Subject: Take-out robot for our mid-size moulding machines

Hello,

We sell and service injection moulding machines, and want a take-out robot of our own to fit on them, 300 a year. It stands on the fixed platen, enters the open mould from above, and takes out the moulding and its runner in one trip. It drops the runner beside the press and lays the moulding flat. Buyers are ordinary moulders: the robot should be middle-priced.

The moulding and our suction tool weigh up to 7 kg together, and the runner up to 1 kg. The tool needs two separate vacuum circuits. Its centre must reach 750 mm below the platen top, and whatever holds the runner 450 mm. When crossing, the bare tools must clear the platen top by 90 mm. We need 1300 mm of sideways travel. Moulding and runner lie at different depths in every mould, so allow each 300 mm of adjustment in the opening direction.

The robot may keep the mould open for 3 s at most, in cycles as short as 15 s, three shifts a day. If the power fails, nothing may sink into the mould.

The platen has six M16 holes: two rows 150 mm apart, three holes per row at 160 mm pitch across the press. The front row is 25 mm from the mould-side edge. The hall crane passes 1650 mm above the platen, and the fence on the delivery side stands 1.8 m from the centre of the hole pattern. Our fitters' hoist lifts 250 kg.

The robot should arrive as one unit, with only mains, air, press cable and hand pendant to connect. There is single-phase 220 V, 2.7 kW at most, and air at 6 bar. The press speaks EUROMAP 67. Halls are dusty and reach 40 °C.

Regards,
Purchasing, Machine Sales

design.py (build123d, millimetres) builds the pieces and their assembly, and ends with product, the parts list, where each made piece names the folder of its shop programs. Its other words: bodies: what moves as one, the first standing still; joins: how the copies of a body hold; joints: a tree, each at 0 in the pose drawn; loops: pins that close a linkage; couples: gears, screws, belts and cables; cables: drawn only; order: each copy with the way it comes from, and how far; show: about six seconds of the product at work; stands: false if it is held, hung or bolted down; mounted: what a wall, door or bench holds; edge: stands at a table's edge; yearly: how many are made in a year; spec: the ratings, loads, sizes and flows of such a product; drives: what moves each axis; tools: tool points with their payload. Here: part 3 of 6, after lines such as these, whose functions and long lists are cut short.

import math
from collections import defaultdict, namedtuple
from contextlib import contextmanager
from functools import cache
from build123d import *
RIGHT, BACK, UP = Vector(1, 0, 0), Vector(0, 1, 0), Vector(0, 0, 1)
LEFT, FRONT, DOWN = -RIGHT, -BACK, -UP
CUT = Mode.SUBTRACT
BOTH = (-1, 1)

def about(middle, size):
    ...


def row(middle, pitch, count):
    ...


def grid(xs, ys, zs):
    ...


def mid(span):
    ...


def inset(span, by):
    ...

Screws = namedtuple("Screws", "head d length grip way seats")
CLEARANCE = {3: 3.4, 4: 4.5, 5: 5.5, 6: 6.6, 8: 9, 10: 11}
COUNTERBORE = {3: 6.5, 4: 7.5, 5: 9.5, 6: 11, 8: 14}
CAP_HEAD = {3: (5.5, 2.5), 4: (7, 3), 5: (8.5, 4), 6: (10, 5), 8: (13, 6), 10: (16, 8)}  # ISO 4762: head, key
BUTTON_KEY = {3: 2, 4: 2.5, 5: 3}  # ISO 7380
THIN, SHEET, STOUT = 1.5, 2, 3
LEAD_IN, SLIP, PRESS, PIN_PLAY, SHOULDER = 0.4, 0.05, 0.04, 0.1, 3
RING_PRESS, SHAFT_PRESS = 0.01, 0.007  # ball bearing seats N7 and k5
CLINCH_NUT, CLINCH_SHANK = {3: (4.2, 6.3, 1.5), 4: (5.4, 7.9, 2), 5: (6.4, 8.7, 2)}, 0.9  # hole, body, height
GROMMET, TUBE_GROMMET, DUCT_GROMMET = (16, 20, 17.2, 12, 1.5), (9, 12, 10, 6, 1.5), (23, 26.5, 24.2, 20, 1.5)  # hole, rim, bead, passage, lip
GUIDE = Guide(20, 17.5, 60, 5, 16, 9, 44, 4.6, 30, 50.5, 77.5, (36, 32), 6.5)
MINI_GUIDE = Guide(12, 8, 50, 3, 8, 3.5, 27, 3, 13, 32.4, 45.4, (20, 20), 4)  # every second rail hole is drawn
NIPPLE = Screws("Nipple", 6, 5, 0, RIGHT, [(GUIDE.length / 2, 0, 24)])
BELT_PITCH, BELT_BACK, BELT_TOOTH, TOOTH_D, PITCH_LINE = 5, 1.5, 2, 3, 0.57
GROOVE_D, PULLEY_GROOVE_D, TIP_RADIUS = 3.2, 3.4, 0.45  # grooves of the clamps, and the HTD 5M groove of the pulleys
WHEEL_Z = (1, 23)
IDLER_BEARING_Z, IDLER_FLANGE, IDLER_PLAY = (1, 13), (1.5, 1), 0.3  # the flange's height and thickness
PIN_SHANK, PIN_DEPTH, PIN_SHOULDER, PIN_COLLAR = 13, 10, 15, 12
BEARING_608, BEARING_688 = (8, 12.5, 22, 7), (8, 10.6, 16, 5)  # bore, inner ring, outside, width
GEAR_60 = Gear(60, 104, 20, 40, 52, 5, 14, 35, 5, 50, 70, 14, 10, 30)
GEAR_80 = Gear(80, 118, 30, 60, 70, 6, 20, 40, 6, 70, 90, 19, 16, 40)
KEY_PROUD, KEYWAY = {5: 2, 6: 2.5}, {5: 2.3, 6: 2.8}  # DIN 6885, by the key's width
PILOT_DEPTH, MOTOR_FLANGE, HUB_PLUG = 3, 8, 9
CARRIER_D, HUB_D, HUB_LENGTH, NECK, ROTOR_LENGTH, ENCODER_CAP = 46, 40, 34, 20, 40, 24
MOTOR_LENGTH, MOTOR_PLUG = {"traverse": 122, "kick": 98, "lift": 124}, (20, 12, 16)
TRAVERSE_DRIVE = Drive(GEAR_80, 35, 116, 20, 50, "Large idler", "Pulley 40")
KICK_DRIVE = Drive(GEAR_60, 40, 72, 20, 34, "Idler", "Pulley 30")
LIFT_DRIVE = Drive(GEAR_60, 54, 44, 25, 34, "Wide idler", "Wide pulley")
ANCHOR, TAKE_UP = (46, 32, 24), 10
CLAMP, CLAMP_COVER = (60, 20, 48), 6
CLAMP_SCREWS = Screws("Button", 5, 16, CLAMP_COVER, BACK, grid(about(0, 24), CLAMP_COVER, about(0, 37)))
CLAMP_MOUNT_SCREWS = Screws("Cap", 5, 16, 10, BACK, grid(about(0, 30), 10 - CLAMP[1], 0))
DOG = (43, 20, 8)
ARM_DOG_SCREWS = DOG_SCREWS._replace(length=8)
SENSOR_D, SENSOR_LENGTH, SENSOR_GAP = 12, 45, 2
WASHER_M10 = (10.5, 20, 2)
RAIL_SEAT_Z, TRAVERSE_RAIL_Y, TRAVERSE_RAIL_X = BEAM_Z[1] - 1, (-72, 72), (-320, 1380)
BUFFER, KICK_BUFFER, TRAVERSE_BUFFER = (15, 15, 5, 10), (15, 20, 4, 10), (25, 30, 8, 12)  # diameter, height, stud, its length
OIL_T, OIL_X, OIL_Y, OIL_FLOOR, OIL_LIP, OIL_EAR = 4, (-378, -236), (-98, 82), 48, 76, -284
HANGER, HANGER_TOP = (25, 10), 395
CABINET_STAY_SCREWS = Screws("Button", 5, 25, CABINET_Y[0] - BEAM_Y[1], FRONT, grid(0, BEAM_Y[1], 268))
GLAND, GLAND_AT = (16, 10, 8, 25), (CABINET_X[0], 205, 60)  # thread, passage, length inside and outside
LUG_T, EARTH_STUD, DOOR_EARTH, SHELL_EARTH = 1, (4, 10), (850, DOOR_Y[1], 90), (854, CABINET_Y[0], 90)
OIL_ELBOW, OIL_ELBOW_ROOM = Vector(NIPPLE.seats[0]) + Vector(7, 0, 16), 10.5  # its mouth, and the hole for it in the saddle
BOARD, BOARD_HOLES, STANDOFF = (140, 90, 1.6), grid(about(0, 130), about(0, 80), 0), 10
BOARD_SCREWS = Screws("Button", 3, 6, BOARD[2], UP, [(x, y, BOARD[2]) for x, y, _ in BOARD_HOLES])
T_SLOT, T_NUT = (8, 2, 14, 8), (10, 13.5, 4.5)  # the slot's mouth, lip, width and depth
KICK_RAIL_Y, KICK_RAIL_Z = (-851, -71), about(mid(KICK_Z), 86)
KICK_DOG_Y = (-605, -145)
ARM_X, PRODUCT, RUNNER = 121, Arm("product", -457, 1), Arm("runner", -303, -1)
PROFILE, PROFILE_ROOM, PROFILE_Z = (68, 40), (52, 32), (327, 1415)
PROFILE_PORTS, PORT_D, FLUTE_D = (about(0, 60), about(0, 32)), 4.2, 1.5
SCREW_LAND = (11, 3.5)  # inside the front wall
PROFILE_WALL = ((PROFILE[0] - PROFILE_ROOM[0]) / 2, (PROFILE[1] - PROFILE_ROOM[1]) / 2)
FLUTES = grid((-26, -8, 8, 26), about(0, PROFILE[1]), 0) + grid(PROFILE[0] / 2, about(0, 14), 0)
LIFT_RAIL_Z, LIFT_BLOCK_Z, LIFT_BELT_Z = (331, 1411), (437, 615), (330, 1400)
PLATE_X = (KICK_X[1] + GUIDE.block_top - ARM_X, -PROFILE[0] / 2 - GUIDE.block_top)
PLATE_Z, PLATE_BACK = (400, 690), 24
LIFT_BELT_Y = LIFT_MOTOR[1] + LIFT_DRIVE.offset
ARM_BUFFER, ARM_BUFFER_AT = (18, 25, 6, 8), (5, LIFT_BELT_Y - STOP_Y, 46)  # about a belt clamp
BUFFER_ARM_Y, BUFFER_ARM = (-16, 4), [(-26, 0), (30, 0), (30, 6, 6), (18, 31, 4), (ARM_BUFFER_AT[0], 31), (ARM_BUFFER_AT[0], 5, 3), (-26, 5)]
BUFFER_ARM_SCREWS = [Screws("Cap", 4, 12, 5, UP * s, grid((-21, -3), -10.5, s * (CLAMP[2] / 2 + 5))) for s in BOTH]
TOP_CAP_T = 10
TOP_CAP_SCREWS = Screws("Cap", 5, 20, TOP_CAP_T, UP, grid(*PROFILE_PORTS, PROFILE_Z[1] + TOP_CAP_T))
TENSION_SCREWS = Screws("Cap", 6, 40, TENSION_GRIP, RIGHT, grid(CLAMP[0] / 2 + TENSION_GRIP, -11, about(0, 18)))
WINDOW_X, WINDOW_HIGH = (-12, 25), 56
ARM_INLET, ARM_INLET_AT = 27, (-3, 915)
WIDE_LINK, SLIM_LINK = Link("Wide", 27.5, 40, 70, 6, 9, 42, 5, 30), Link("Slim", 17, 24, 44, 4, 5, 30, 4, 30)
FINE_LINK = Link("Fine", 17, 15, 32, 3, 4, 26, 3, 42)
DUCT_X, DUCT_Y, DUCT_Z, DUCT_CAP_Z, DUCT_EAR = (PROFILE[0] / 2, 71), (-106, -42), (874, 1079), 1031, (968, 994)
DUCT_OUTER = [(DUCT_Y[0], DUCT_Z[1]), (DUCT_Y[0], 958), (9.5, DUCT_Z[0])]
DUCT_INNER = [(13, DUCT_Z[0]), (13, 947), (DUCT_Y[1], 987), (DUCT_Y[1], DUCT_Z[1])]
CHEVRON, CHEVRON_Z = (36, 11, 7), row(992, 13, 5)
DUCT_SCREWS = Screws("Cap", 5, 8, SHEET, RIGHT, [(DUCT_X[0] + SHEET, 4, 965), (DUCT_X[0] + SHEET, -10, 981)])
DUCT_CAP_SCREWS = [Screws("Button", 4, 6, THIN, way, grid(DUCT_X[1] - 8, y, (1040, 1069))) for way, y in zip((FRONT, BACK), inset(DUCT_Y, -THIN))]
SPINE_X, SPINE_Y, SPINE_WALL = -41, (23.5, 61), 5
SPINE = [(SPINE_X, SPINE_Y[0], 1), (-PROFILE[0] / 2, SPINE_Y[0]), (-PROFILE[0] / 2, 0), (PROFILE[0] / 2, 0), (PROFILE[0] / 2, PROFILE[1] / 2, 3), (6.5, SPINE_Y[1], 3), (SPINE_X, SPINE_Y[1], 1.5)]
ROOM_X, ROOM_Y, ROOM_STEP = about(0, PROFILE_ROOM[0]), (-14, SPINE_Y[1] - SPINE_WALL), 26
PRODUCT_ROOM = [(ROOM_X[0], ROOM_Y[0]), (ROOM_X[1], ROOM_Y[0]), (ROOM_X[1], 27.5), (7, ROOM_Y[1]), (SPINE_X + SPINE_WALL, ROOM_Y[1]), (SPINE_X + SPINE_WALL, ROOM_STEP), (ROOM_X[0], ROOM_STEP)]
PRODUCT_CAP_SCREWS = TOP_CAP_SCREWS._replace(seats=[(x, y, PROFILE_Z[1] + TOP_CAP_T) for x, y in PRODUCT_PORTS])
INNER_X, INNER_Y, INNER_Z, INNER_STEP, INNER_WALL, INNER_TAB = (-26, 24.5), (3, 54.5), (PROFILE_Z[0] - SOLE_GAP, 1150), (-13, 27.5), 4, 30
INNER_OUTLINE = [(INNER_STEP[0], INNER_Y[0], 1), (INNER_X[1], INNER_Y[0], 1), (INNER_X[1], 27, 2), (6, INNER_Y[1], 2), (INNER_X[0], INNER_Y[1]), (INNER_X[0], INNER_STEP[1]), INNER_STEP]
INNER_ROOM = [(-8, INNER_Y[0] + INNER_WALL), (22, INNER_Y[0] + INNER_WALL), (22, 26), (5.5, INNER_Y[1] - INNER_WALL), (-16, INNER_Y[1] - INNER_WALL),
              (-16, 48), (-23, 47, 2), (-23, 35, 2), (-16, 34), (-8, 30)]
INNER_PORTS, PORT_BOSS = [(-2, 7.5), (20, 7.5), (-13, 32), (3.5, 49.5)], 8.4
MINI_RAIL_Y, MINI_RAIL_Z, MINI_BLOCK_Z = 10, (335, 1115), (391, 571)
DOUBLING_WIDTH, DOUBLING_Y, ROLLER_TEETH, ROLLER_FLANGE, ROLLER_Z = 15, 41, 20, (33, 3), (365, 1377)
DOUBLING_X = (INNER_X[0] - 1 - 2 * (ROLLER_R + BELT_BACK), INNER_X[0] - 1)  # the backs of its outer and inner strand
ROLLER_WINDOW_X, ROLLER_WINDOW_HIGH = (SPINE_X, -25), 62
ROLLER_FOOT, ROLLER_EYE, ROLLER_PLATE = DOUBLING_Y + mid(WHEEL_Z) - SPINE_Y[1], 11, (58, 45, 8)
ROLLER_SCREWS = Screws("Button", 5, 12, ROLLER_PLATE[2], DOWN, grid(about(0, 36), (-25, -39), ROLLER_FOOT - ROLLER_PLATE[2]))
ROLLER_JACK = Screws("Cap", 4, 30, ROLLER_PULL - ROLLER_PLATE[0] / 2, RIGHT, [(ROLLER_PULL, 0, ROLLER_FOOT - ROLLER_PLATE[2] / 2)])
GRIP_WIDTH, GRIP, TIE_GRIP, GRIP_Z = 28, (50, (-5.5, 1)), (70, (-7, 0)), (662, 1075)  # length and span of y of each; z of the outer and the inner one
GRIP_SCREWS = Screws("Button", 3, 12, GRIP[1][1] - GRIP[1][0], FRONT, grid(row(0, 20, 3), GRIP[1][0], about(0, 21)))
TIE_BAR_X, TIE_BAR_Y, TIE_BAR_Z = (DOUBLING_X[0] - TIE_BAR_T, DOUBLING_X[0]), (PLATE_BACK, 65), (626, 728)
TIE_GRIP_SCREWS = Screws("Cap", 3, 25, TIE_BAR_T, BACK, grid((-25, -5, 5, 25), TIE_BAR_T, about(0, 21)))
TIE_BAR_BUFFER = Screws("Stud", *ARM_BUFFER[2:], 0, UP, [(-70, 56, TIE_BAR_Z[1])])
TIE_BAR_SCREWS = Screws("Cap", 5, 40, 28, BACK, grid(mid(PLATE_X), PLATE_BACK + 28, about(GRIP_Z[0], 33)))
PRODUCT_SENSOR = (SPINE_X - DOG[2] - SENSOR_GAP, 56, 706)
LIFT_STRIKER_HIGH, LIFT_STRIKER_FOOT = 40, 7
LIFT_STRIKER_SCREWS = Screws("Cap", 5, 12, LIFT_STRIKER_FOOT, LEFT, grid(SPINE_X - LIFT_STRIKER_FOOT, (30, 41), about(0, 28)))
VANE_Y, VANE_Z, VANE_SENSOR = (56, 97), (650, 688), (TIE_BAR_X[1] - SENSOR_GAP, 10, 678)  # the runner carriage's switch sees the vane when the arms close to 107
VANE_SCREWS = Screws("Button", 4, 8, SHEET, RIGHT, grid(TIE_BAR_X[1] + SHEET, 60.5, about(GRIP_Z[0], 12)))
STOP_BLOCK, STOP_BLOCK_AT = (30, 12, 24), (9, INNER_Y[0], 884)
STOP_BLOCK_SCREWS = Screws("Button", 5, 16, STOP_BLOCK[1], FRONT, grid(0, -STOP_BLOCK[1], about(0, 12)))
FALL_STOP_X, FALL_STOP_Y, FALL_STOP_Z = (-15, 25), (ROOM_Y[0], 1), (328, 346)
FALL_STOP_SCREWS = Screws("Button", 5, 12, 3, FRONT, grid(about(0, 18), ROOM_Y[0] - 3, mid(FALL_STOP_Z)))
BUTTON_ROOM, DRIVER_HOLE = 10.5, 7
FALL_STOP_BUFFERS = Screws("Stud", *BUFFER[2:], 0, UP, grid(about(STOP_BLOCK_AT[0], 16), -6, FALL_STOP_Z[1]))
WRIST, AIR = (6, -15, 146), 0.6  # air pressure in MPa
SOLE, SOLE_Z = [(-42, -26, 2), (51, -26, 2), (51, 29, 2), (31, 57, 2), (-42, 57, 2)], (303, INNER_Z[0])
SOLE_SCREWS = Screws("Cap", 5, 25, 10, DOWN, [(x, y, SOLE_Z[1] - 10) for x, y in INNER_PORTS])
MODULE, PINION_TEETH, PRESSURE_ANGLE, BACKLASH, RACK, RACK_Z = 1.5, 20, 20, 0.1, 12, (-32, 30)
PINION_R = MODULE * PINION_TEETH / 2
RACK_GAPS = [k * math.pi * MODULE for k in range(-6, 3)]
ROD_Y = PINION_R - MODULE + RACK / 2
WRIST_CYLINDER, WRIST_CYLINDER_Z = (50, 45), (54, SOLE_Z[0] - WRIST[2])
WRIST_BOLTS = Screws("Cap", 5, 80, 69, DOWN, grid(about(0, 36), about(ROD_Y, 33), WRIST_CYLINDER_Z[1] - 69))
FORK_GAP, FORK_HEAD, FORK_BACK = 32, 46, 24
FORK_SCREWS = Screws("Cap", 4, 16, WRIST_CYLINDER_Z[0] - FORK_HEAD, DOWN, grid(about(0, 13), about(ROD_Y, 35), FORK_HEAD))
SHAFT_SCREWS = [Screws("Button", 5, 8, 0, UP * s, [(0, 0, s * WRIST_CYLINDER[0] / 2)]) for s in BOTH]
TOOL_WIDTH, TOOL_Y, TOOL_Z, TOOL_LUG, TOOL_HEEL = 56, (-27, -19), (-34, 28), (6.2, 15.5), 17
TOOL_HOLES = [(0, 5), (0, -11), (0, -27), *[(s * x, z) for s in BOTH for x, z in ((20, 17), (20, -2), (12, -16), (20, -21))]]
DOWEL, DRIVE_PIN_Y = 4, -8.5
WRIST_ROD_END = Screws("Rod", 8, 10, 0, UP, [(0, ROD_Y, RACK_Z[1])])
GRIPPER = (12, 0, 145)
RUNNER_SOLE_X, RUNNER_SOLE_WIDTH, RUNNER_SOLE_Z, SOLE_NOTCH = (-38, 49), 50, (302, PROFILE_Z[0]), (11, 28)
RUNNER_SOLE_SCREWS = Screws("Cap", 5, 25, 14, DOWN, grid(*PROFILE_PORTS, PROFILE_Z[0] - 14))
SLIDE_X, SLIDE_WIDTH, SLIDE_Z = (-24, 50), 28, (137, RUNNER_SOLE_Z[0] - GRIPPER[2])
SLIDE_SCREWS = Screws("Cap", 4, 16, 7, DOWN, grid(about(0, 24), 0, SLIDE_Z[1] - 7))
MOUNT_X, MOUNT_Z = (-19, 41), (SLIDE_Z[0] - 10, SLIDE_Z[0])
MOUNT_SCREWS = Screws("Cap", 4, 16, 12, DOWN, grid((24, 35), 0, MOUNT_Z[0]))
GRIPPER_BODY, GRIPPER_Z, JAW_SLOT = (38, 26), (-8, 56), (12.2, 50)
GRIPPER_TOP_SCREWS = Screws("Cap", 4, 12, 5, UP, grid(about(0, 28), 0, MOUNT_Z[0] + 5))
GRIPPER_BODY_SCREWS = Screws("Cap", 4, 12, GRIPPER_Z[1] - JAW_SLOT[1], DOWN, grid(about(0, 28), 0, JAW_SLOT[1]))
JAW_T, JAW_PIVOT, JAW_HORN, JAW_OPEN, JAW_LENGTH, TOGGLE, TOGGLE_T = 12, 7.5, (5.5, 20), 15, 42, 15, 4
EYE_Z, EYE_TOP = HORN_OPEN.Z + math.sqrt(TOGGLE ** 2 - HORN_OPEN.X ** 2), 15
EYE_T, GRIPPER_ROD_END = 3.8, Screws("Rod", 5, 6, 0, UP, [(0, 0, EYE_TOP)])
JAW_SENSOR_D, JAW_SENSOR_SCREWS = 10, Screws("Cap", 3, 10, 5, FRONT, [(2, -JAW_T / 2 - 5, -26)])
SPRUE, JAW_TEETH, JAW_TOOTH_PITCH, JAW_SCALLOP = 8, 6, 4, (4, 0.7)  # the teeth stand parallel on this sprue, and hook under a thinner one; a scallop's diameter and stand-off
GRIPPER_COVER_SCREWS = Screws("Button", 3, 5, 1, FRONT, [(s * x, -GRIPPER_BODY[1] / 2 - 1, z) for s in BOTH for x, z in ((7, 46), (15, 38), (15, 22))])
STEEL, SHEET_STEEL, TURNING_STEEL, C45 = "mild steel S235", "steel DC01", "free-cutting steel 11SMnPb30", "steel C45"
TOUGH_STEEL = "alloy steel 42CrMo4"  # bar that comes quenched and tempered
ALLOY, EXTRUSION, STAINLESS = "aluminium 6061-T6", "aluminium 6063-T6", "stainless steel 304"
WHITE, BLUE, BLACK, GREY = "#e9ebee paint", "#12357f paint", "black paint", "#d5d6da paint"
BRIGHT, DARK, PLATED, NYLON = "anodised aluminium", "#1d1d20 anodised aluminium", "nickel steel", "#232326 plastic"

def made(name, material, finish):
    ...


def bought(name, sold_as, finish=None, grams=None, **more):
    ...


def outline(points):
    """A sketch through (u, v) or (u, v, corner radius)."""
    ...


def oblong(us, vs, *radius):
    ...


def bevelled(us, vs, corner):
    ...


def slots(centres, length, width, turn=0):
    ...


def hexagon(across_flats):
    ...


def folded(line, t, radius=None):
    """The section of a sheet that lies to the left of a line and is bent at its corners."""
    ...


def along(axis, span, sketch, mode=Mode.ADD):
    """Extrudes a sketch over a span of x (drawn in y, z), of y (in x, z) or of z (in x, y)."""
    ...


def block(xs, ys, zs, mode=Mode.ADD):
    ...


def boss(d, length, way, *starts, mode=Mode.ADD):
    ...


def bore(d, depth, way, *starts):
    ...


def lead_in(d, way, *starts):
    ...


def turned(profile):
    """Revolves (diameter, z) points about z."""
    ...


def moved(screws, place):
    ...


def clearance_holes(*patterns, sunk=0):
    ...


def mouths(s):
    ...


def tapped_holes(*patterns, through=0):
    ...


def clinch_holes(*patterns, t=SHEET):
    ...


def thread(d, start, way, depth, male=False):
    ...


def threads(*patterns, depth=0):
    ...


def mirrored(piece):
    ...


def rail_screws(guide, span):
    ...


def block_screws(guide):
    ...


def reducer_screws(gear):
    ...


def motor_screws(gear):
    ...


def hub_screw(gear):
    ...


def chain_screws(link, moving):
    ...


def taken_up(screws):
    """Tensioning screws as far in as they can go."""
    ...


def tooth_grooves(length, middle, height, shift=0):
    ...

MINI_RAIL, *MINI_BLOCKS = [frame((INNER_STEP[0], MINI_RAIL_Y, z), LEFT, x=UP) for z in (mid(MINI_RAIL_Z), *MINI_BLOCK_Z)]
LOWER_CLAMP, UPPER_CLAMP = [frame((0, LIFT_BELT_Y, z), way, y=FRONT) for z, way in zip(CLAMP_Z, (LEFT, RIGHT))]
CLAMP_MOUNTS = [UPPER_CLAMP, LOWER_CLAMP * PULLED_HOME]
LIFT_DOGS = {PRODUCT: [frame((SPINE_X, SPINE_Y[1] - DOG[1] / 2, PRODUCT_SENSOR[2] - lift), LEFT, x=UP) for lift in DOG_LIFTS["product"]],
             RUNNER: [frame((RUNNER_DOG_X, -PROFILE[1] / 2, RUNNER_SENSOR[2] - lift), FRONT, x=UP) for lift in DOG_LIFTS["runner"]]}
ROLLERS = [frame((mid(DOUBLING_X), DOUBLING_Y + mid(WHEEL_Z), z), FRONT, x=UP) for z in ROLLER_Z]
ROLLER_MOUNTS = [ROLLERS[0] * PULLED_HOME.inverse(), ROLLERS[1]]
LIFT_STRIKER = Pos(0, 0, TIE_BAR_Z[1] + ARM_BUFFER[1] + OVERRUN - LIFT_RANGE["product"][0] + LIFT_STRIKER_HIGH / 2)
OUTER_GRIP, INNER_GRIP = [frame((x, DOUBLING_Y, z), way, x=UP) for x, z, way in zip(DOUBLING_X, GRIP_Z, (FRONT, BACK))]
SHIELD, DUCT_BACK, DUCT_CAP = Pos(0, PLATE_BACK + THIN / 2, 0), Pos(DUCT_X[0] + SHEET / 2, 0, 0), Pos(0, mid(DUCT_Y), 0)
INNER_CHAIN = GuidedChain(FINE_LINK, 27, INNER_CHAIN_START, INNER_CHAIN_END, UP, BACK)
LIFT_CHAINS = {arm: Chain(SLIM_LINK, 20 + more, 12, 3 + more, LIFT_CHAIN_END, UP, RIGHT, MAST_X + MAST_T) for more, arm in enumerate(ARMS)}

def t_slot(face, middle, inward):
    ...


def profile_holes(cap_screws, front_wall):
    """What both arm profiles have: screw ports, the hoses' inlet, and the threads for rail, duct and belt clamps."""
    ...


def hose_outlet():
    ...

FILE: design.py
@made("Product profile", EXTRUSION, BRIGHT)
def make_product_profile():
    """The window in its left wall opens on the inner belt grip when the arm is up."""
    with BuildPart() as part:
        along("z", PROFILE_Z, oblong(about(0, PROFILE[0]), about(0, PROFILE[1]), 1.5))
        along("z", PROFILE_Z, outline(SPINE))
        along("z", PROFILE_Z, outline(PRODUCT_ROOM), CUT)
        bore(FLUTE_D, PROFILE_Z[1], UP, *[p for p in FLUTES if p[1] < PROFILE[1] / 2])
        for z in PROFILE_Z:
            along("x", ROLLER_WINDOW_X, oblong((ROOM_STEP + 1, SPINE_Y[1] + 10), about(z, 2 * ROLLER_WINDOW_HIGH), 4), CUT)
        along("x", (SPINE_X, SPINE_X + SPINE_WALL), oblong(about(DOUBLING_Y, GRIP_WIDTH + 1), about(GRIP_Z[1], GRIP[0] + 10), 4), CUT)
        hose_outlet()
        profile_holes(PRODUCT_CAP_SCREWS, PROFILE[1] / 2 + ROOM_Y[0])
        clearance_holes(*[moved(block_screws(MINI_GUIDE), at) for at in MINI_BLOCKS], sunk=PROFILE_WALL[0])
        clearance_holes(FALL_STOP_SCREWS)
        bore(BUTTON_ROOM, FALL_STOP_SCREWS.grip, FRONT, *FALL_STOP_SCREWS.seats)
        tapped_holes(*[moved(ARM_DOG_SCREWS, at) for at in LIFT_DOGS[PRODUCT]], *[moved(ROLLER_SCREWS, at) for at in ROLLER_MOUNTS],
                     moved(LIFT_STRIKER_SCREWS, LIFT_STRIKER), through=SPINE_WALL)
        bracket = moved(chain_screws(FINE_LINK, False), INNER_CHAIN.fixed)
        tapped_holes(bracket, through=PROFILE[1] / 2 + ROOM_Y[0])
        bore(DRIVER_HOLE, SPINE_WALL, FRONT, *[(p.X, SPINE_Y[1], p.Z) for p in bracket.seats])
    return part.part


@made("Runner profile", EXTRUSION, BRIGHT)
def make_runner_profile():
    back_wall = (PROFILE_ROOM[1] / 2, PROFILE[1] / 2)
    with BuildPart() as part:
        along("z", PROFILE_Z, oblong(about(0, PROFILE[0]), about(0, PROFILE[1]), 1.5))
        along("z", PROFILE_Z, oblong(ROOM_X, about(0, PROFILE_ROOM[1]), 1), CUT)
        block(about(0, SCREW_LAND[0]), (-back_wall[0], SCREW_LAND[1] - back_wall[0]), PROFILE_Z)
        bore(FLUTE_D, PROFILE_Z[1], UP, *FLUTES)
        along("y", back_wall, oblong(WINDOW_X, about(PROFILE_Z[0], 2 * WINDOW_HIGH), 4), CUT)
        profile_holes(TOP_CAP_SCREWS, PROFILE_WALL[1] + SCREW_LAND[1])
        tapped_holes(*[moved(ARM_DOG_SCREWS, at) for at in LIFT_DOGS[RUNNER]], through=PROFILE_WALL[1])
        tapped_holes(RUNNER_SOLE_SCREWS)
    return mirrored(part.part)


def arm_cap(back, *screws):
    x, y, nose = PROFILE[0] / 2 + 1, PROFILE[1] / 2 + 1, CLAMP[2] / 2 - 4
    half = [(nose, LIFT_BELT_Y, 3), (nose, -y, 5), (x, -y, 3)]
    with BuildPart() as part:
        along("z", (PROFILE_Z[1], PROFILE_Z[1] + TOP_CAP_T), outline([*half, (x, y, 3), *back, (-x, y, 5 if back else 3), *[(-u, v, r) for u, v, r in half[::-1]]]))
        clearance_holes(*screws, moved(TENSION_SCREWS, UPPER_CLAMP))
    return part.part


@made("Top cap", ALLOY, DARK)
def make_top_cap():
    return arm_cap([], TOP_CAP_SCREWS)


@made("Product cap", ALLOY, DARK)
def make_product_cap():
    left, back = SPINE_X - 9, SPINE_Y[1] + 10
    return arm_cap([(0, back, 3), (left, back, 3), (left, PROFILE[1] / 2 + 1, 3)], PRODUCT_CAP_SCREWS, moved(ROLLER_JACK, ROLLERS[1]))


@made("Belt clamp", ALLOY, DARK)
def make_belt_clamp():
    """At the top of an arm, two screws in the cap draw it along its slots and tension the belt."""
    centres, room = [(x, z) for x, _, z in CLAMP_MOUNT_SCREWS.seats], LIFT_DRIVE.width + GROOVE_D + 0.8
    with BuildPart() as part:
        block(about(0, CLAMP[0]), (-CLAMP[1], 0), about(0, CLAMP[2]))
        block(about(0, CLAMP[0]), (-BELT_BACK, 0), about(0, LIFT_DRIVE.width + 2 * SLIP), CUT)
        tooth_grooves(CLAMP[0], 0, room)
        along("y", (-CLAMP[1], 0), slots(centres, CLEARANCE[5] + TAKE_UP, CLEARANCE[5]), CUT)
        along("y", (CLAMP_MOUNT_SCREWS.grip - CLAMP[1], 0), slots(centres, COUNTERBORE[5] + TAKE_UP, COUNTERBORE[5]), CUT)
        tapped_holes(CLAMP_SCREWS, taken_up(TENSION_SCREWS), *BUFFER_ARM_SCREWS)
    return part.part


@made("Clamp cover", ALLOY, DARK)
def make_clamp_cover():
    with BuildPart() as part:
        along("y", (0, CLAMP_COVER), oblong(about(0, CLAMP[0]), about(0, CLAMP[2]), 2))
        clearance_holes(CLAMP_SCREWS)
    return part.part


@made("Right buffer arm", ALLOY, DARK)
def make_right_buffer_arm():
    with BuildPart() as part:
        along("y", BUFFER_ARM_Y, Pos(0, CLAMP[2] / 2) * outline(BUFFER_ARM))
        clearance_holes(BUFFER_ARM_SCREWS[1])
        tapped_holes(Screws("Stud", *ARM_BUFFER[2:], 0, LEFT, [ARM_BUFFER_AT]))
    return part.part


@made("Left buffer arm", ALLOY, DARK)
def make_left_buffer_arm():
    return mirrored(make_right_buffer_arm())


@made("Duct back", SHEET_STEEL, WHITE)
def make_duct_back():
    foot, _, _, top = DUCT_INNER
    ear = [(foot[0], DUCT_EAR[0], 6), (DUCT_SCREWS.seats[1][1], DUCT_EAR[1], 6), (top[0], DUCT_EAR[1])]
    with BuildPart() as part:
        along("x", about(0, SHEET), outline([*DUCT_OUTER, foot, *ear, top]))
        bore(DUCT_GROMMET[0], SHEET, LEFT, (SHEET / 2, *ARM_INLET_AT))
        clearance_holes(moved(DUCT_SCREWS, DUCT_BACK.inverse()))
        clinch_holes(moved(chain_screws(SLIM_LINK, True), DUCT_BACK.inverse() * LIFT_CHAINS[PRODUCT].moving))
    return part.part


@made("Duct face", SHEET_STEEL, WHITE)
def make_duct_face():
    (width, rise, thick), y = CHEVRON, mid(DUCT_Y)
    with BuildPart() as part:
        along("x", about(0, SHEET), outline([(DUCT_Y[0], DUCT_CAP_Z), *DUCT_OUTER[1:], *DUCT_INNER[:-1], (DUCT_Y[1], DUCT_CAP_Z)]))
        for z in CHEVRON_Z:
            upper = [(y + width / 2, z), (y, z + rise), (y - width / 2, z)]
            along("x", about(0, SHEET), outline(upper + [(u, v - thick) for u, v in upper[::-1]]), CUT)
    return part.part


def duct_wall(line, screws):
    with BuildPart() as part:
        along("x", inset(DUCT_X, SHEET), folded(line, SHEET))
        clinch_holes(screws)
    return part.part


@made("Product duct belly", SHEET_STEEL, WHITE)
def make_product_duct_belly():
    return duct_wall(DUCT_OUTER, DUCT_CAP_SCREWS[0])


@made("Runner duct belly", SHEET_STEEL, WHITE)
def make_runner_duct_belly():
    return mirrored(make_product_duct_belly())


@made("Product duct shoulder", SHEET_STEEL, WHITE)
def make_product_duct_shoulder():
    return duct_wall(DUCT_INNER, DUCT_CAP_SCREWS[1])


@made("Runner duct shoulder", SHEET_STEEL, WHITE)
def make_runner_duct_shoulder():
    return mirrored(make_product_duct_shoulder())


@made("Duct cap", SHEET_STEEL, BLUE)
def make_duct_cap():
    (front, back), edge, face = about(0, DUCT_Y[1] - DUCT_Y[0] + 2 * THIN), DUCT_X[1] - 14, DUCT_X[1] + 1
    with BuildPart() as part:
        along("z", (DUCT_CAP_Z, DUCT_Z[1]), folded([(edge, front), (face, front), (face, back), (edge, back)], THIN))
        clearance_holes(*[moved(screws, DUCT_CAP.inverse()) for screws in DUCT_CAP_SCREWS])
    return part.part


@made("Inner section", EXTRUSION, BRIGHT)
def make_inner_section():
    """At its top only the back wall is left, as a tab for the chain."""
    low, top = INNER_Z
    with BuildPart() as part:
        along("z", INNER_Z, outline(INNER_OUTLINE))
        along("z", INNER_Z, outline(INNER_ROOM), CUT)
        block((DOUBLING_X[1], INNER_X[0]), about(DOUBLING_Y, DOUBLING_WIDTH), INNER_Z)
        boss(PORT_BOSS, top - low, UP, *mouths(SOLE_SCREWS))
        bore(PORT_D, top - low, UP, *mouths(SOLE_SCREWS))
        along("x", (DOUBLING_X[1], INNER_X[1]), oblong((ROOM_Y[0], INNER_Y[1] - INNER_WALL), about(top, 2 * INNER_TAB), 6), CUT)
        hose_outlet()
        tapped_holes(SOLE_SCREWS, moved(GRIP_SCREWS, INNER_GRIP))
        tapped_holes(moved(rail_screws(MINI_GUIDE, MINI_RAIL_Z), MINI_RAIL), through=INNER_ROOM[0][0] - INNER_STEP[0])
        tapped_holes(moved(STOP_BLOCK_SCREWS, Pos(*STOP_BLOCK_AT)), moved(chain_screws(FINE_LINK, True), INNER_CHAIN.moving), through=INNER_WALL)
    return part.part


@made("Roller bracket", ALLOY, DARK)
def make_roller_bracket():
    """A screw in the arm's cap draws the upper one along its slots and tensions the doubling belt."""
    length, reach, t = ROLLER_PLATE
    zs = (ROLLER_FOOT - t, ROLLER_FOOT)
    with BuildPart() as part:
        along("z", zs, oblong(about(0, length), (-reach, ROLLER_EYE + 1), 3))
        boss(2 * ROLLER_EYE, -ROLLER_FOOT, DOWN, (0, 0, 0))
        bore(PIN_SHANK, -zs[0], DOWN, (0, 0, 0))
        lead_in(PIN_SHANK, DOWN, (0, 0, 0))
        along("z", zs, slots([p[:2] for p in ROLLER_SCREWS.seats], CLEARANCE[5] + TAKE_UP, CLEARANCE[5]), CUT)
        tapped_holes(taken_up(ROLLER_JACK))
    return part.part


@made("Stop block", ALLOY, DARK)
def make_stop_block():
    """On the inner section. Should the doubling belt part, it lands on the fall stop's buffers, with the rail still in both blocks."""
    with BuildPart() as part:
        block(about(0, STOP_BLOCK[0]), (-STOP_BLOCK[1], 0), about(0, STOP_BLOCK[2]))
        clearance_holes(STOP_BLOCK_SCREWS)
    return part.part


@made("Fall stop", ALLOY, DARK)
def make_fall_stop():
    with BuildPart() as part:
        block(FALL_STOP_X, FALL_STOP_Y, FALL_STOP_Z)
        tapped_holes(FALL_STOP_SCREWS, through=FALL_STOP_Y[1] - FALL_STOP_Y[0])
        tapped_holes(FALL_STOP_BUFFERS)
        screw_z = min(p.Z for p in moved(CLAMP_MOUNT_SCREWS, CLAMP_MOUNTS[1]).seats)
        bore(CLEARANCE[6], 2, BACK, (0, FALL_STOP_Y[0], screw_z))  # room for the tip of a belt clamp's screw
    return part.part


@made("Lift striker", ALLOY, DARK)
def make_lift_striker():
    foot, past_belt = SPINE_X - LIFT_STRIKER_FOOT, DOUBLING_Y + DOUBLING_WIDTH / 2 + 1.5
    edge = [(SPINE_X, PLATE_BACK), (SPINE_X, TIE_BAR_Y[1]), (PLATE_X[0], TIE_BAR_Y[1]), (PLATE_X[0], past_belt), (foot, past_belt), (foot, PLATE_BACK)]
    with BuildPart() as part:
        along("z", about(0, LIFT_STRIKER_HIGH), outline(edge))
        clearance_holes(LIFT_STRIKER_SCREWS)
    return part.part


def toothed_grip(length, ys):
    """Its edges are screwed down hard on both sides of the belt, and its grooves lock the teeth."""
    block(about(0, length), ys, about(0, GRIP_WIDTH))
    block(about(0, length), (-BELT_BACK, ys[1]), about(0, DOUBLING_WIDTH + 0.5), CUT)
    along("y", (-BELT_BACK - BELT_TOOTH - 0.1, ys[1]), slots([(x, 0) for x in row(0, BELT_PITCH, length // BELT_PITCH)], DOUBLING_WIDTH + 2, GROOVE_D, 90), CUT)


@made("Belt grip", ALLOY, DARK)
def make_belt_grip():
    with BuildPart() as part:
        toothed_grip(*GRIP)
        clearance_holes(GRIP_SCREWS)
    return part.part

@made("Tie grip", ALLOY, DARK)
def make_tie_grip():
    """It holds seven teeth of each of the belt's ends."""
    with BuildPart() as part:
        toothed_grip(*TIE_GRIP)
        tapped_holes(TIE_GRIP_SCREWS, through=-TIE_GRIP[1][0])
    return part.part


@made("Tie bar", ALLOY, DARK)
def make_tie_bar():
    """It holds the doubling belt's outer strand to the carriage, and carries the arm's switch and lower buffer."""
    with BuildPart() as part:
        block(TIE_BAR_X, TIE_BAR_Y, TIE_BAR_Z)
        clearance_holes(TIE_BAR_SCREWS, sunk=TIE_BAR_SCREWS.grip)
        clearance_holes(moved(TIE_GRIP_SCREWS, OUTER_GRIP))
        bore(SENSOR_D, SENSOR_LENGTH, LEFT, PRODUCT_SENSOR)
        tapped_holes(TIE_BAR_BUFFER, VANE_SCREWS)
    return part.part


@made("Closing vane", "galvanised steel DX51D", "zinc steel")
def make_closing_vane():
    (root, tip), (low, top), finger = VANE_Y, VANE_Z, 2 * VANE_SENSOR[2] - VANE_Z[1]
    with BuildPart() as part:
        along("x", (TIE_BAR_X[1], TIE_BAR_X[1] + SHEET), outline([(root, low, 2), (TIE_BAR_Y[1] + 1, low, 2), (TIE_BAR_Y[1] + 1, finger, 3), (tip, finger, 2), (tip, top, 2), (root, top, 2)]))
        clearance_holes(VANE_SCREWS)
    return part.part


# ======== Wrist ========

@made("Product sole", ALLOY, DARK)
def make_product_sole():
    with BuildPart() as part:
        along("z", SOLE_Z, outline(SOLE))
        clearance_holes(SOLE_SCREWS, sunk=10)
        tapped_holes(moved(WRIST_BOLTS, Pos(*WRIST)), through=SOLE_Z[1] - SOLE_Z[0])
    return part.part


@made("Wrist fork", ALLOY, BRIGHT)
def make_wrist_fork():
    xs, (front, back), top = about(0, WRIST_CYLINDER[0]), about(ROD_Y, WRIST_CYLINDER[1]), WRIST_CYLINDER_Z[0]
    (_, _, seat, width), eye, guide = BEARING_688, 11, ROD_Y + RACK / 2 + 0.05
    with BuildPart() as part:
        along("x", xs, outline([(back, top), (front, top), (front, 18, 10), (-eye, 7, 8), (-eye, -eye, 10), (eye + 2, -eye, 10), (back, 40, 10)]))
        along("y", (-eye, guide), oblong(about(0, FORK_GAP), (-2 * eye, FORK_HEAD), 4), CUT)
        along("y", (guide, back), oblong(about(0, FORK_GAP), (-2 * eye, FORK_BACK), 4), CUT)
        bore(18, top - FORK_HEAD, DOWN, (0, ROD_Y, top))
        bore(seat - SHOULDER, WRIST_CYLINDER[0], RIGHT, (xs[0], 0, 0))
        for x, way in zip(xs, (RIGHT, LEFT)):
            bore(seat - RING_PRESS, width, way, (x, 0, 0))
            lead_in(seat - RING_PRESS, way, (x, 0, 0))
        clearance_holes(FORK_SCREWS, sunk=FORK_HEAD)
    return part.part


@made("Wrist rack", TOUGH_STEEL, "blackened steel")
def make_wrist_rack():
    slope, tip, root = math.tan(math.radians(PRESSURE_ANGLE)), PINION_R - MODULE, PINION_R + 1.25 * MODULE
    half = [(y, math.pi * MODULE / 4 + BACKLASH / 2 + (PINION_R - y) * slope) for y in (tip, root)]
    with BuildPart() as part:
        block(about(0, RACK), about(ROD_Y, RACK), RACK_Z)
        for z in RACK_GAPS:
            along("x", about(0, RACK), outline([(y, z + dz) for y, dz in half] + [(y, z - dz) for y, dz in half[::-1]]), CUT)
        tapped_holes(WRIST_ROD_END)
    return part.part


@made("Wrist pinion", TOUGH_STEEL, "blackened steel")
def make_wrist_pinion():
    base, root, tip = PINION_R * math.cos(math.radians(PRESSURE_ANGLE)), PINION_R - 1.25 * MODULE, PINION_R + MODULE

    def involute(r):
        return math.sqrt(max(r / base, 1) ** 2 - 1) - math.acos(min(base / r, 1))

    def flank(r, tooth, side):
        angle = math.tau * tooth / PINION_TEETH + side * (math.pi / 2 / PINION_TEETH + involute(PINION_R) - involute(r))
        return r * math.cos(angle), r * math.sin(angle)

    with BuildPart() as part:
        with BuildSketch():
            with BuildLine():
                for k in range(PINION_TEETH):
                    for side in BOTH:
                        Line(flank(root, k, side), flank(base, k, side))
                        Spline(*[flank(base + (tip - base) * (n / 5) ** 2, k, side) for n in range(6)])
                    RadiusArc(flank(tip, k, -1), flank(tip, k, 1), -tip)
                    RadiusArc(flank(root, k, 1), flank(root, k + 1, -1), -root)
            make_face()
        extrude(amount=RACK / 2, both=True)
        bore(BEARING_688[0], RACK, UP, (0, 0, -RACK / 2))
        bore(DOWEL, RACK, UP, (0, DRIVE_PIN_Y, -RACK / 2))
    return part.part


@made("Wrist shaft", TURNING_STEEL, "blackened steel")
def make_wrist_shaft():
    with BuildPart() as part:
        Cylinder((BEARING_688[0] + SHAFT_PRESS) / 2, WRIST_CYLINDER[0])
        chamfer(part.edges().filter_by(GeomType.CIRCLE), LEAD_IN)
        tapped_holes(*SHAFT_SCREWS)
    return part.part


@made("Tool plate", ALLOY, DARK)
def make_tool_plate():
    (left, right), (low, top), eye = about(0, TOOL_WIDTH), TOOL_Z, 12
    edge = [(left, low, 2), (right, low, 2), (right, top, 5), (10, top, 3), (10, top - 9, 5), (-10, top - 9, 5), (-10, top, 3), (left, top, 5)]
    with BuildPart() as part:
        along("y", TOOL_Y, outline(edge))
        for s in BOTH:
            lug = [s * x for x in TOOL_LUG]
            block(lug, (TOOL_Y[1], eye - 2), about(0, 2 * eye))
            block(lug, (TOOL_Y[1], TOOL_HEEL), (low, low + 7))
        bore(BEARING_688[0], TOOL_WIDTH, RIGHT, (left, 0, 0))
        bore(DOWEL, TOOL_WIDTH, RIGHT, (left, DRIVE_PIN_Y, 0))
        bore(4, eye, BACK, (mid(TOOL_LUG), 0, 0))
        bore(5, TOOL_Y[1] - TOOL_Y[0], BACK, *[(x, TOOL_Y[0], z) for x, z in TOOL_HOLES])  # M5 for the suction frame
    return part.part


# ======== Runner gripper ========

@made("Runner sole", ALLOY, DARK)
def make_runner_sole():
    with BuildPart() as part:
        along("z", RUNNER_SOLE_Z, oblong(RUNNER_SOLE_X, about(0, RUNNER_SOLE_WIDTH), 2))
        along("z", (RUNNER_SOLE_Z[0], mid(RUNNER_SOLE_Z)), oblong(about(RUNNER_SOLE_X[1], 2 * SOLE_NOTCH[0]), about(0, SOLE_NOTCH[1]), 6.5), CUT)
        clearance_holes(RUNNER_SOLE_SCREWS, sunk=12)
        tapped_holes(moved(SLIDE_SCREWS, Pos(*GRIPPER)))
    return part.part


@made("Gripper slide", EXTRUSION, BRIGHT)
def make_gripper_slide():
    with BuildPart() as part:
        block(SLIDE_X, about(0, SLIDE_WIDTH), SLIDE_Z)
        along("x", SLIDE_X, outline([(y, z) for z, y in t_slot(SLIDE_Z[0], 0, 1)]), CUT)
        clearance_holes(SLIDE_SCREWS, sunk=10)
    return part.part


@made("Gripper mount", ALLOY, BRIGHT)
def make_gripper_mount():
    with BuildPart() as part:
        block(MOUNT_X, about(0, GRIPPER_BODY[1]), MOUNT_Z)
        clearance_holes(MOUNT_SCREWS, GRIPPER_TOP_SCREWS, sunk=5)
    return part.part


def gripper_outline():
    (left, right), (low, top) = about(0, GRIPPER_BODY[0]), GRIPPER_Z
    return outline([(left, top), (left, 4, 5), (left + 8, low, 3), (right - 8, low, 3), (right, 4, 5), (right, top)])


@made("Gripper body", ALLOY, "#8a8178 anodised aluminium")
def make_gripper_body():
    (left, right), ys, (low, top) = about(0, GRIPPER_BODY[0]), about(0, GRIPPER_BODY[1]), GRIPPER_Z
    with BuildPart() as part:
        along("y", ys, gripper_outline())
        block((left, right), about(0, JAW_SLOT[0]), (low, JAW_SLOT[1]), CUT)
        bore(9, top - JAW_SLOT[1], DOWN, (0, 0, top))
        bore(DOWEL, GRIPPER_BODY[1], BACK, *grid(about(0, 2 * JAW_PIVOT), ys[0], 0))
        bore(CLEARANCE[DOWEL], GRIPPER_BODY[1], BACK, (0, ys[0], EYE_Z))
        clearance_holes(GRIPPER_BODY_SCREWS)
        tapped_holes(GRIPPER_COVER_SCREWS, through=(GRIPPER_BODY[1] - JAW_SLOT[0]) / 2)
    return part.part


@made("Gripper cover", STAINLESS, STAINLESS)
def make_gripper_cover():
    face, t = -GRIPPER_BODY[1] / 2, GRIPPER_COVER_SCREWS.grip
    with BuildPart() as part:
        along("y", (face - t, face), gripper_outline())
        bore(CLEARANCE[3], t, FRONT, *grid(about(0, 2 * JAW_PIVOT), face, 0), (0, face, 11))
        clearance_holes(GRIPPER_COVER_SCREWS)
    return part.part


@made("Gripper jaw", C45, PLATED)
def make_gripper_jaw():
    (x, z), ys, eye = JAW_HORN, about(0, JAW_T), 4
    tip, face = Vector(-JAW_PIVOT, ys[0], -JAW_LENGTH), Vector(SPRUE / 2, 0, JAW_LENGTH).normalized()
    throat = tip + face * 28
    edge = [(tip.X, tip.Z), (7, -JAW_LENGTH, 5), (7, 2), (x + eye, z - eye), (x + eye, z + eye, 3.5), (x - eye, z + eye, 3.5),
            (x - eye, 12, 6), (-6, 4, 4), (-6, -5, 6), (throat.X, throat.Z)]
    with BuildPart() as part:
        along("y", ys, outline(edge))
        bore(JAW_SCALLOP[0], JAW_T, BACK, *[tip + face * JAW_TOOTH_PITCH * (k + 0.7) + LEFT * JAW_SCALLOP[1] for k in range(JAW_TEETH)])
        block((-JAW_PIVOT, x + eye), (EYE_T / 2, ys[1]), (z - 8, z + eye), CUT)
        bore(DOWEL + 0.1, JAW_T, BACK, (0, ys[0], 0))
        bore(DOWEL, JAW_T, BACK, (x, ys[0], z))
        tapped_holes(JAW_SENSOR_SCREWS)
    return part.part


@made("Toggle link", C45, "blackened steel")
def make_toggle_link():
    with BuildPart() as part:
        along("y", (JAW_T / 2 - TOGGLE_T, JAW_T / 2), slots([(TOGGLE / 2, 0)], TOGGLE + 8, 8))
        bore(DOWEL + 0.1, JAW_T, BACK, (0, 0, 0), (TOGGLE, 0, 0))
    return part.part


@made("Rod eye", C45, "blackened steel")
def make_rod_eye():
    with BuildPart() as part:
        block(about(0, 10), about(0, JAW_T), (5, EYE_TOP))
        along("y", about(0, EYE_T), outline([(-5, 5), (-5, -4.5, 4), (5, -4.5, 4), (5, 5)]))
        bore(DOWEL, EYE_T, BACK, (0, -EYE_T / 2, 0))
        tapped_holes(GRIPPER_ROD_END)
    return part.part


# ======== Standard parts ========

def drive_recess(key, top, depth):
    along("z", (top - depth, top), hexagon(key), CUT)


@cache
def make_cap_screw(d, length):
    head, key = CAP_HEAD[d]
    with BuildPart() as part:
        turned([(0, -length), (d, -length), (d, 0), (head, 0), (head, 0.9 * d), (head - 0.2 * d, d), (0, d)])
        drive_recess(key, d, d / 2)
    return part.part


@cache
def make_button_screw(d, length):
    with BuildPart() as part:
        turned([(0, -length), (d, -length), (d, 0), (1.9 * d, 0), (1.9 * d, 0.1 * d), (1.3 * d, 0.55 * d, 0.6 * d), (0, 0.55 * d)])
        drive_recess(BUTTON_KEY[d], 0.55 * d, 0.35 * d)
    return part.part


@cache
def make_set_screw(d, length):
    with BuildPart() as part:
        turned([(0, -length), (0.7 * d, -length), (d, 0.15 * d - length), (d, 0), (0, 0)])
        drive_recess(d / 2, 0, d / 2)
    return part.part


@cache
def make_dowel(d, length):
    with BuildPart() as part:
        boss(d, length, UP, (0, 0, 0))
        chamfer(part.edges().filter_by(GeomType.CIRCLE), LEAD_IN)
    return part.part


def ring(inside, outside, width):
    with BuildPart() as part:
        turned([(inside, 0), (outside, 0), (outside, width), (inside, width)])
    return part.part


@bought("Washer", "ISO7089 M10")
def make_washer():
    return ring(*WASHER_M10)


@bought("Nut", "ISO4032 M4")
def make_nut():
    with BuildPart() as part:
        along("z", (0, 3.2), hexagon(7))
        bore(4, 3.2, UP, (0, 0, 0))
    return part.part


@cache
def make_clinch_nut(d):
    shank, body, top = CLINCH_NUT[d]
    with BuildPart() as part:
        turned([(d, -CLINCH_SHANK), (shank, -CLINCH_SHANK), (shank, 0), (body, 0), (body, top), (d, top)])
    return part.part


def rubber_eye(sizes, t):
    hole, rim, bead, passage, lip = sizes
    with BuildPart() as part:
        turned([(passage, -lip), (hole - 1, -lip), (bead, 0), (hole, 0), (hole, t), (rim, t), (rim, t + lip, 1), (passage, t + lip)])
    return part.part


@bought("Grommet", "rubber grommet for a 16 mm hole", "black rubber", 1, material="rubber NBR")
def make_grommet():
    return rubber_eye(GROMMET, SHEET)


@bought("Tube grommet", "rubber grommet for a 9 mm hole in 2 mm sheet", "black rubber", material="rubber NBR")
def make_tube_grommet():
    return rubber_eye(TUBE_GROMMET, SHEET)


@bought("Duct grommet", "rubber grommet for a 23 mm hole in 2 mm sheet", "black rubber", material="rubber NBR")
def make_duct_grommet():
    return rubber_eye(DUCT_GROMMET, SHEET)


@bought("Plate grommet", "rubber grommet for a 9 mm hole in 4 mm plate", "black rubber", material="rubber NBR")
def make_plate_grommet():
    return rubber_eye(TUBE_GROMMET, OIL_T)


@bought("Gland", "GLAND M16", "black plastic")
def make_gland():
    d, passage, inside, top = GLAND
    with BuildPart() as part:
        turned([(0, -inside), (d, -inside), (d, 0), (15.2, 0), (15.2, 5.5), (21.2, 5.5), (21.2, 19), (15.2, top), (0, top)])
        along("z", (0, 3.5), hexagon(19))
        bore(passage, inside + top, DOWN, (0, 0, top))
    return part.part


@bought("Gland nut", "ISO4035 M16x1.5")
def make_gland_nut():
    with BuildPart() as part:
        along("z", (0, 8), hexagon(24))
        bore(GLAND[0], 8, UP, (0, 0, 0))
    return part.part


@bought("Earth stud", "STUD M4x10")
def make_earth_stud():
    with BuildPart() as part:
        boss(*EARTH_STUD, UP, (0, 0, 0))
    return part.part


@bought("Earth lug", "toothed ring terminal M4 for 2.5 mm2", "brass")
def make_earth_lug():
    return ring(4.3, 9, LUG_T)  # its crimp is not drawn


@bought("Bearing spacer", "spacer sleeve 8.2 x 11 x 5", "steel")
def make_bearing_spacer():
    return ring(8.2, 11, IDLER_BEARING_Z[1] - IDLER_BEARING_Z[0] - BEARING_608[3])


@bought("Spacer", "spacer sleeve 5.3 x 10 x 10", "zinc steel")
def make_spacer():
    return ring(5.3, 10, CABINET_STAY_SCREWS.grip - HANGER[1])


@bought("Standoff", f"STANDOFF M3x{STANDOFF}")
def make_standoff():
    return ring(BOARD_SCREWS.d, 4.2, STANDOFF)


@bought("Idler inner ring", "BEARING 608")
def make_idler_inner_ring():
    return ring(*BEARING_608[:2], BEARING_608[3])


@bought("Idler outer ring", "BEARING 608")
def make_idler_outer_ring():
    return ring(BEARING_608[1] + 2 * SLIP, *BEARING_608[2:])


@bought("Wrist inner ring", "BEARING 688")
def make_wrist_inner_ring():
    return ring(*BEARING_688[:2], BEARING_688[3])


@bought("Wrist outer ring", "BEARING 688")
def make_wrist_outer_ring():
    return ring(BEARING_688[1] + 2 * SLIP, *BEARING_688[2:])


@bought("T nut", "T-slot nut M4 for slot 8", "zinc steel", threads=[thread(4, (0, 0, 0), UP, T_NUT[2])])
def make_t_nut():
    with BuildPart() as part:
        block(about(0, T_NUT[0]), about(0, T_NUT[1]), (0, T_NUT[2]))
        bore(4, T_NUT[2], UP, (0, 0, 0))
    return part.part


@bought("Slot strip", "cover strip for slot 8", "#e0282d plastic", material="PVC")
def make_slot_strip():
    mouth, lip = T_SLOT[0] / 2 - SLIP, T_SLOT[1] + SLIP
    half = [(1, 6), (0, 6), (0, mouth), (-lip, mouth), (-lip, mouth + 0.6), (-lip - 1.5, mouth)]
    with BuildPart() as part:
        along("y", (KICK_RAIL_Y[0], KICK_DOG_Y[0] - DOG[0] / 2), outline(half + [(x, -z) for x, z in half[::-1]]))
    return part.part


def rubber_buffer(d, height, stud, length, nose=0.125):
    with BuildPart() as part:
        turned([(0, -length), (stud, -length), (stud, 0), (d, 0), (d, height, nose * d), (0, height)])
    return part.part


def stock_buffer(name, d, height, stud, length, grams):
    return bought(name, f"polyurethane rubber buffer {d} x {height} with M{stud} stud", "black rubber", grams, threads=[thread(stud, (0, 0, 0), DOWN, length, male=True)])


@stock_buffer("Buffer", *BUFFER, 7)
def make_buffer():
    return rubber_buffer(*BUFFER)


@stock_buffer("Kick buffer", *KICK_BUFFER, 7)
def make_kick_buffer():
    return rubber_buffer(*KICK_BUFFER)


@stock_buffer("Arm buffer", *ARM_BUFFER, 11)
def make_arm_buffer():
    return rubber_buffer(*ARM_BUFFER, nose=0.4)


@stock_buffer("Traverse buffer", *TRAVERSE_BUFFER, 30)
def make_traverse_buffer():
    return rubber_buffer(*TRAVERSE_BUFFER)


# ======== Guides ========

HGR20, MGN12 = "linear guide HGH20CA on HGR20 rail", "linear guide MGN12H, blocks with built-in oil pads"


def rail_section(guide, play=0):
    w, h = guide.width / 2 + play, guide.height
    half = [(w, 0), (w, 0.3 * h), (w - 0.1 * h, 0.45 * h), (w - 0.1 * h, 0.6 * h), (w, 0.75 * h), (w, h - 0.5), (w - 0.5, h + play)]
    return outline(half + [(-y, z) for y, z in half[::-1]])


def rail(guide, span):
    with BuildPart() as part:
        along("x", about(0, span[1] - span[0]), rail_section(guide))
        clearance_holes(rail_screws(guide, span), sunk=guide.height)
    return part.part


def guide_block(guide):
    with BuildPart() as part:
        along("x", about(0, guide.steel), bevelled(about(0, guide.block_width), (guide.block_under, guide.block_top), 0.5))
        along("x", about(0, guide.length), bevelled(about(0, guide.block_width - 1), (guide.block_under, guide.block_top - 0.5), 2))
        along("x", about(0, guide.length), rail_section(guide, SLIP), CUT)
        tapped_holes(block_screws(guide), through=guide.depth)
        if guide is GUIDE:
            tapped_holes(NIPPLE, through=7)
    return part.part


@bought("Traverse rail", HGR20, "steel", 3760)
def make_traverse_rail():
    return rail(GUIDE, TRAVERSE_RAIL_X)


@bought("Kick rail", HGR20, "steel", 1720)
def make_kick_rail():
    return rail(GUIDE, KICK_RAIL_Y)


@bought("Lift rail", HGR20, "steel", 2390)
def make_lift_rail():
    return rail(GUIDE, LIFT_RAIL_Z)


@bought("Guide block", HGR20, "steel", 300, threads=threads(block_screws(GUIDE), NIPPLE, depth=GUIDE.depth))
def make_guide_block():
    return guide_block(GUIDE)


@bought("Inner rail", MGN12, "steel", 510)
def make_inner_rail():
    return rail(MINI_GUIDE, MINI_RAIL_Z)


@bought("Inner block", MGN12, "steel", 54, threads=threads(block_screws(MINI_GUIDE), depth=MINI_GUIDE.depth))
def make_inner_block():
    return guide_block(MINI_GUIDE)


@bought("Oil elbow", "oil elbow M6 for 4 mm tube", "brass", 9, threads=[thread(NIPPLE.d, NIPPLE.seats[0], LEFT, NIPPLE.length, male=True)])
def make_oil_elbow():
    x, _, z = NIPPLE.seats[0]
    with BuildPart() as part:
        block((x, x + 12), about(0, 10), about(z, 10))
        boss(NIPPLE.d, NIPPLE.length, LEFT, (x, 0, z))
        along("z", (z, OIL_ELBOW.Z), Pos(OIL_ELBOW.X, 0) * hexagon(8))
    return part.part


@bought("Grease nipple", "funnel grease nipple DIN 3405 A M6", "zinc steel", 2, threads=[thread(NIPPLE.d, NIPPLE.seats[0], LEFT, NIPPLE.length, male=True)])
def make_grease_nipple():
    x, _, z = NIPPLE.seats[0]
    with BuildPart() as part:
        along("x", (x, x + 3), Pos(0, z) * hexagon(7))
        boss(NIPPLE.d, NIPPLE.length, LEFT, (x, 0, z))
        bore(3, 1.5, LEFT, (x + 3, 0, z))
    return part.part


# ======== Reducers and motors, about the face that the pulley turns on ========

PLE60, PLE60_SLOW, PLE80 = "planetary reducer PLE60 5:1", "planetary reducer PLE60 8:1", "planetary reducer PLE80 5:1"
SERVO = {"traverse": "AC servo motor 220 V 750 W 2.39 Nm 3000 rpm with 17-bit multi-turn absolute encoder",
         "kick": "AC servo motor 220 V 400 W 1.27 Nm 3000 rpm with 17-bit multi-turn absolute encoder",
         "lift": "AC servo motor 220 V 400 W 1.27 Nm 3000 rpm (5000 at most) with 17-bit multi-turn absolute encoder and 24 V brake 1.5 Nm"}


def gear_faces(gear):
    return -gear.wall, -gear.wall - gear.length


def reducer(gear):
    face, end = gear_faces(gear)
    shaft, room, hub = (d + SLIP for d in (gear.shaft, CARRIER_D, HUB_D))
    with BuildPart() as part:
        along("z", (end, end + gear.adapter), oblong(about(0, gear.size), about(0, gear.size), 4))
        bore(gear.size - 6, gear.adapter, UP, (0, 0, end))
        turned([(shaft, face + PILOT_DEPTH), (gear.pilot - SLIP, face + PILOT_DEPTH), (gear.pilot - SLIP, face), (gear.size, face), (gear.size, end + gear.adapter + 2),
                (gear.size - 4, end + gear.adapter), (gear.size - 4, end), (gear.motor_pilot, end), (gear.motor_pilot, end + 4), (hub, end + 4),
                (hub, end + HUB_LENGTH), (room, end + HUB_LENGTH), (room, face - NECK), (shaft, face - NECK)])
        tapped_holes(reducer_screws(gear), motor_screws(gear))
        bore(HUB_PLUG, gear.size, BACK, *hub_screw(gear).seats)
    return part.part


def reducer_output(gear):
    face, end = gear_faces(gear)
    low, shoulder, top = end + HUB_LENGTH + 6, face - NECK - SLIP, face + gear.shaft_length
    with BuildPart() as part:
        turned([(0, top), (gear.shaft, top), (gear.shaft, shoulder), (CARRIER_D, shoulder), (CARRIER_D, low), (0, low)])
        block((0, gear.shaft / 2 + KEY_PROUD[gear.key]), about(0, gear.key), inset(WHEEL_Z, 2))
    return part.part


def reducer_input(gear):
    end = gear_faces(gear)[1]
    low, top = inset((end + HUB_LENGTH, end + HUB_LENGTH + 6), SLIP)
    with BuildPart() as part:
        turned([(0, top), (CARRIER_D, top), (CARRIER_D, low), (HUB_D, low), (HUB_D, end + 5), (gear.motor_shaft, end + 5), (gear.motor_shaft, low), (0, low)])
        block((0, HUB_D), about(0, 1), (end, low - 6), CUT)
        clearance_holes(hub_screw(gear), sunk=HUB_D)
        tapped_holes(hub_screw(gear), through=HUB_D)
    return part.part


def motor(gear, length):
    end, sides, screws = gear_faces(gear)[1], about(0, gear.size), motor_screws(gear)
    cap = end - length + ENCODER_CAP
    with BuildPart() as part:
        along("z", (end - MOTOR_FLANGE, end), oblong(sides, sides, 4))
        along("z", (cap, end), bevelled(sides, sides, gear.size / 6))
        along("z", (end - length, cap), bevelled(inset(sides, 2), inset(sides, 2), gear.size / 4))
        boss(gear.motor_pilot - SLIP, PILOT_DEPTH, UP, (0, 0, end))
        for x, y, z in motor_plugs(gear, length):
            along("y", (sides[1] - 3, y + MOTOR_PLUG[1] / 2), oblong(about(x, MOTOR_PLUG[0]), about(z, MOTOR_PLUG[2]), 3))
        clearance_holes(screws, sunk=length)
        bore(gear.motor_shaft + SLIP, NECK + PILOT_DEPTH, UP, (0, 0, end - NECK))
        bore(HUB_D + SLIP, ROTOR_LENGTH, DOWN, (0, 0, end - NECK))
    return part.part


def motor_plugs(gear, length):
    """The middles of the power plug and the encoder's, which stand straight out on the +y side."""
    tail = gear_faces(gear)[1] - length
    return grid(0, (gear.size + MOTOR_PLUG[1]) / 2, (tail + 0.6 * length, tail + ENCODER_CAP / 2))


def rotor(gear):
    end = gear_faces(gear)[1]
    with BuildPart() as part:
        boss(gear.motor_shaft, NECK + 31, UP, (0, 0, end - NECK - 1))
        boss(HUB_D, ROTOR_LENGTH - 2 * SLIP, DOWN, (0, 0, end - NECK - SLIP))
    return part.part


@bought("Reducer 60", PLE60, "aluminium", 550, threads=threads(reducer_screws(GEAR_60), motor_screws(GEAR_60)))
def make_reducer_60():
    return reducer(GEAR_60)


@bought("Output shaft 60", PLE60, "steel", 200)
def make_output_shaft_60():
    return reducer_output(GEAR_60)


@bought("Clamping hub 60", PLE60, "steel", 120, threads=threads(hub_screw(GEAR_60)))
def make_clamping_hub_60():
    return reducer_input(GEAR_60)


@bought("Reducer 60 slow", PLE60_SLOW, "aluminium", 550, threads=threads(reducer_screws(GEAR_60), motor_screws(GEAR_60)))
def make_reducer_60_slow():
    return reducer(GEAR_60)


@bought("Output shaft 60 slow", PLE60_SLOW, "steel", 200)
def make_output_shaft_60_slow():
    return reducer_output(GEAR_60)


@bought("Clamping hub 60 slow", PLE60_SLOW, "steel", 120, threads=threads(hub_screw(GEAR_60)))
def make_clamping_hub_60_slow():
    return reducer_input(GEAR_60)


@bought("Reducer 80", PLE80, "aluminium", 1500, threads=threads(reducer_screws(GEAR_80), motor_screws(GEAR_80)))
def make_reducer_80():
    return reducer(GEAR_80)


@bought("Output shaft 80", PLE80, "steel", 450)
def make_output_shaft_80():
    return reducer_output(GEAR_80)


@bought("Clamping hub 80", PLE80, "steel", 150, threads=threads(hub_screw(GEAR_80)))
def make_clamping_hub_80():
    return reducer_input(GEAR_80)


@bought("Hub plug", "ribbed blanking plug 9 mm", "black plastic")
def make_hub_plug():
    with BuildPart() as part:
        turned([(0, -5), (HUB_PLUG + PRESS, -5), (HUB_PLUG + PRESS, 0), (13, 0), (13, 2, 1), (0, 2)])
    return part.part


@bought("Traverse motor", SERVO["traverse"], BLACK, 2100)
def make_traverse_motor():
    return motor(GEAR_80, MOTOR_LENGTH["traverse"])


@bought("Traverse rotor", SERVO["traverse"], "steel", 450)
def make_traverse_rotor():
    return rotor(GEAR_80)


@bought("Kick motor", SERVO["kick"], BLACK, 1000)
def make_kick_motor():
    return motor(GEAR_60, MOTOR_LENGTH["kick"])


@bought("Kick rotor", SERVO["kick"], "steel", 300)
def make_kick_rotor():
    return rotor(GEAR_60)


@bought("Lift motor", SERVO["lift"], BLACK, 1400)
def make_lift_motor():
    return motor(GEAR_60, MOTOR_LENGTH["lift"])


@bought("Lift rotor", SERVO["lift"], "steel", 300)
def make_lift_rotor():
    return rotor(GEAR_60)


# ======== Belts ========

# Each belt is one length: traverse 1835, kick 915, lifts 1245. It is drawn as a strand between its clamps and a wrap that rides with each carriage
STEEL_BELT = f"open timing belt HTD 5M-{TRAVERSE_DRIVE.width}, polyurethane with high-flex steel cords"
KICK_BELT, LIFT_BELT = [f"open timing belt HTD 5M-{drive.width} HP, chloroprene rubber with glass cords" for drive in (KICK_DRIVE, LIFT_DRIVE)]
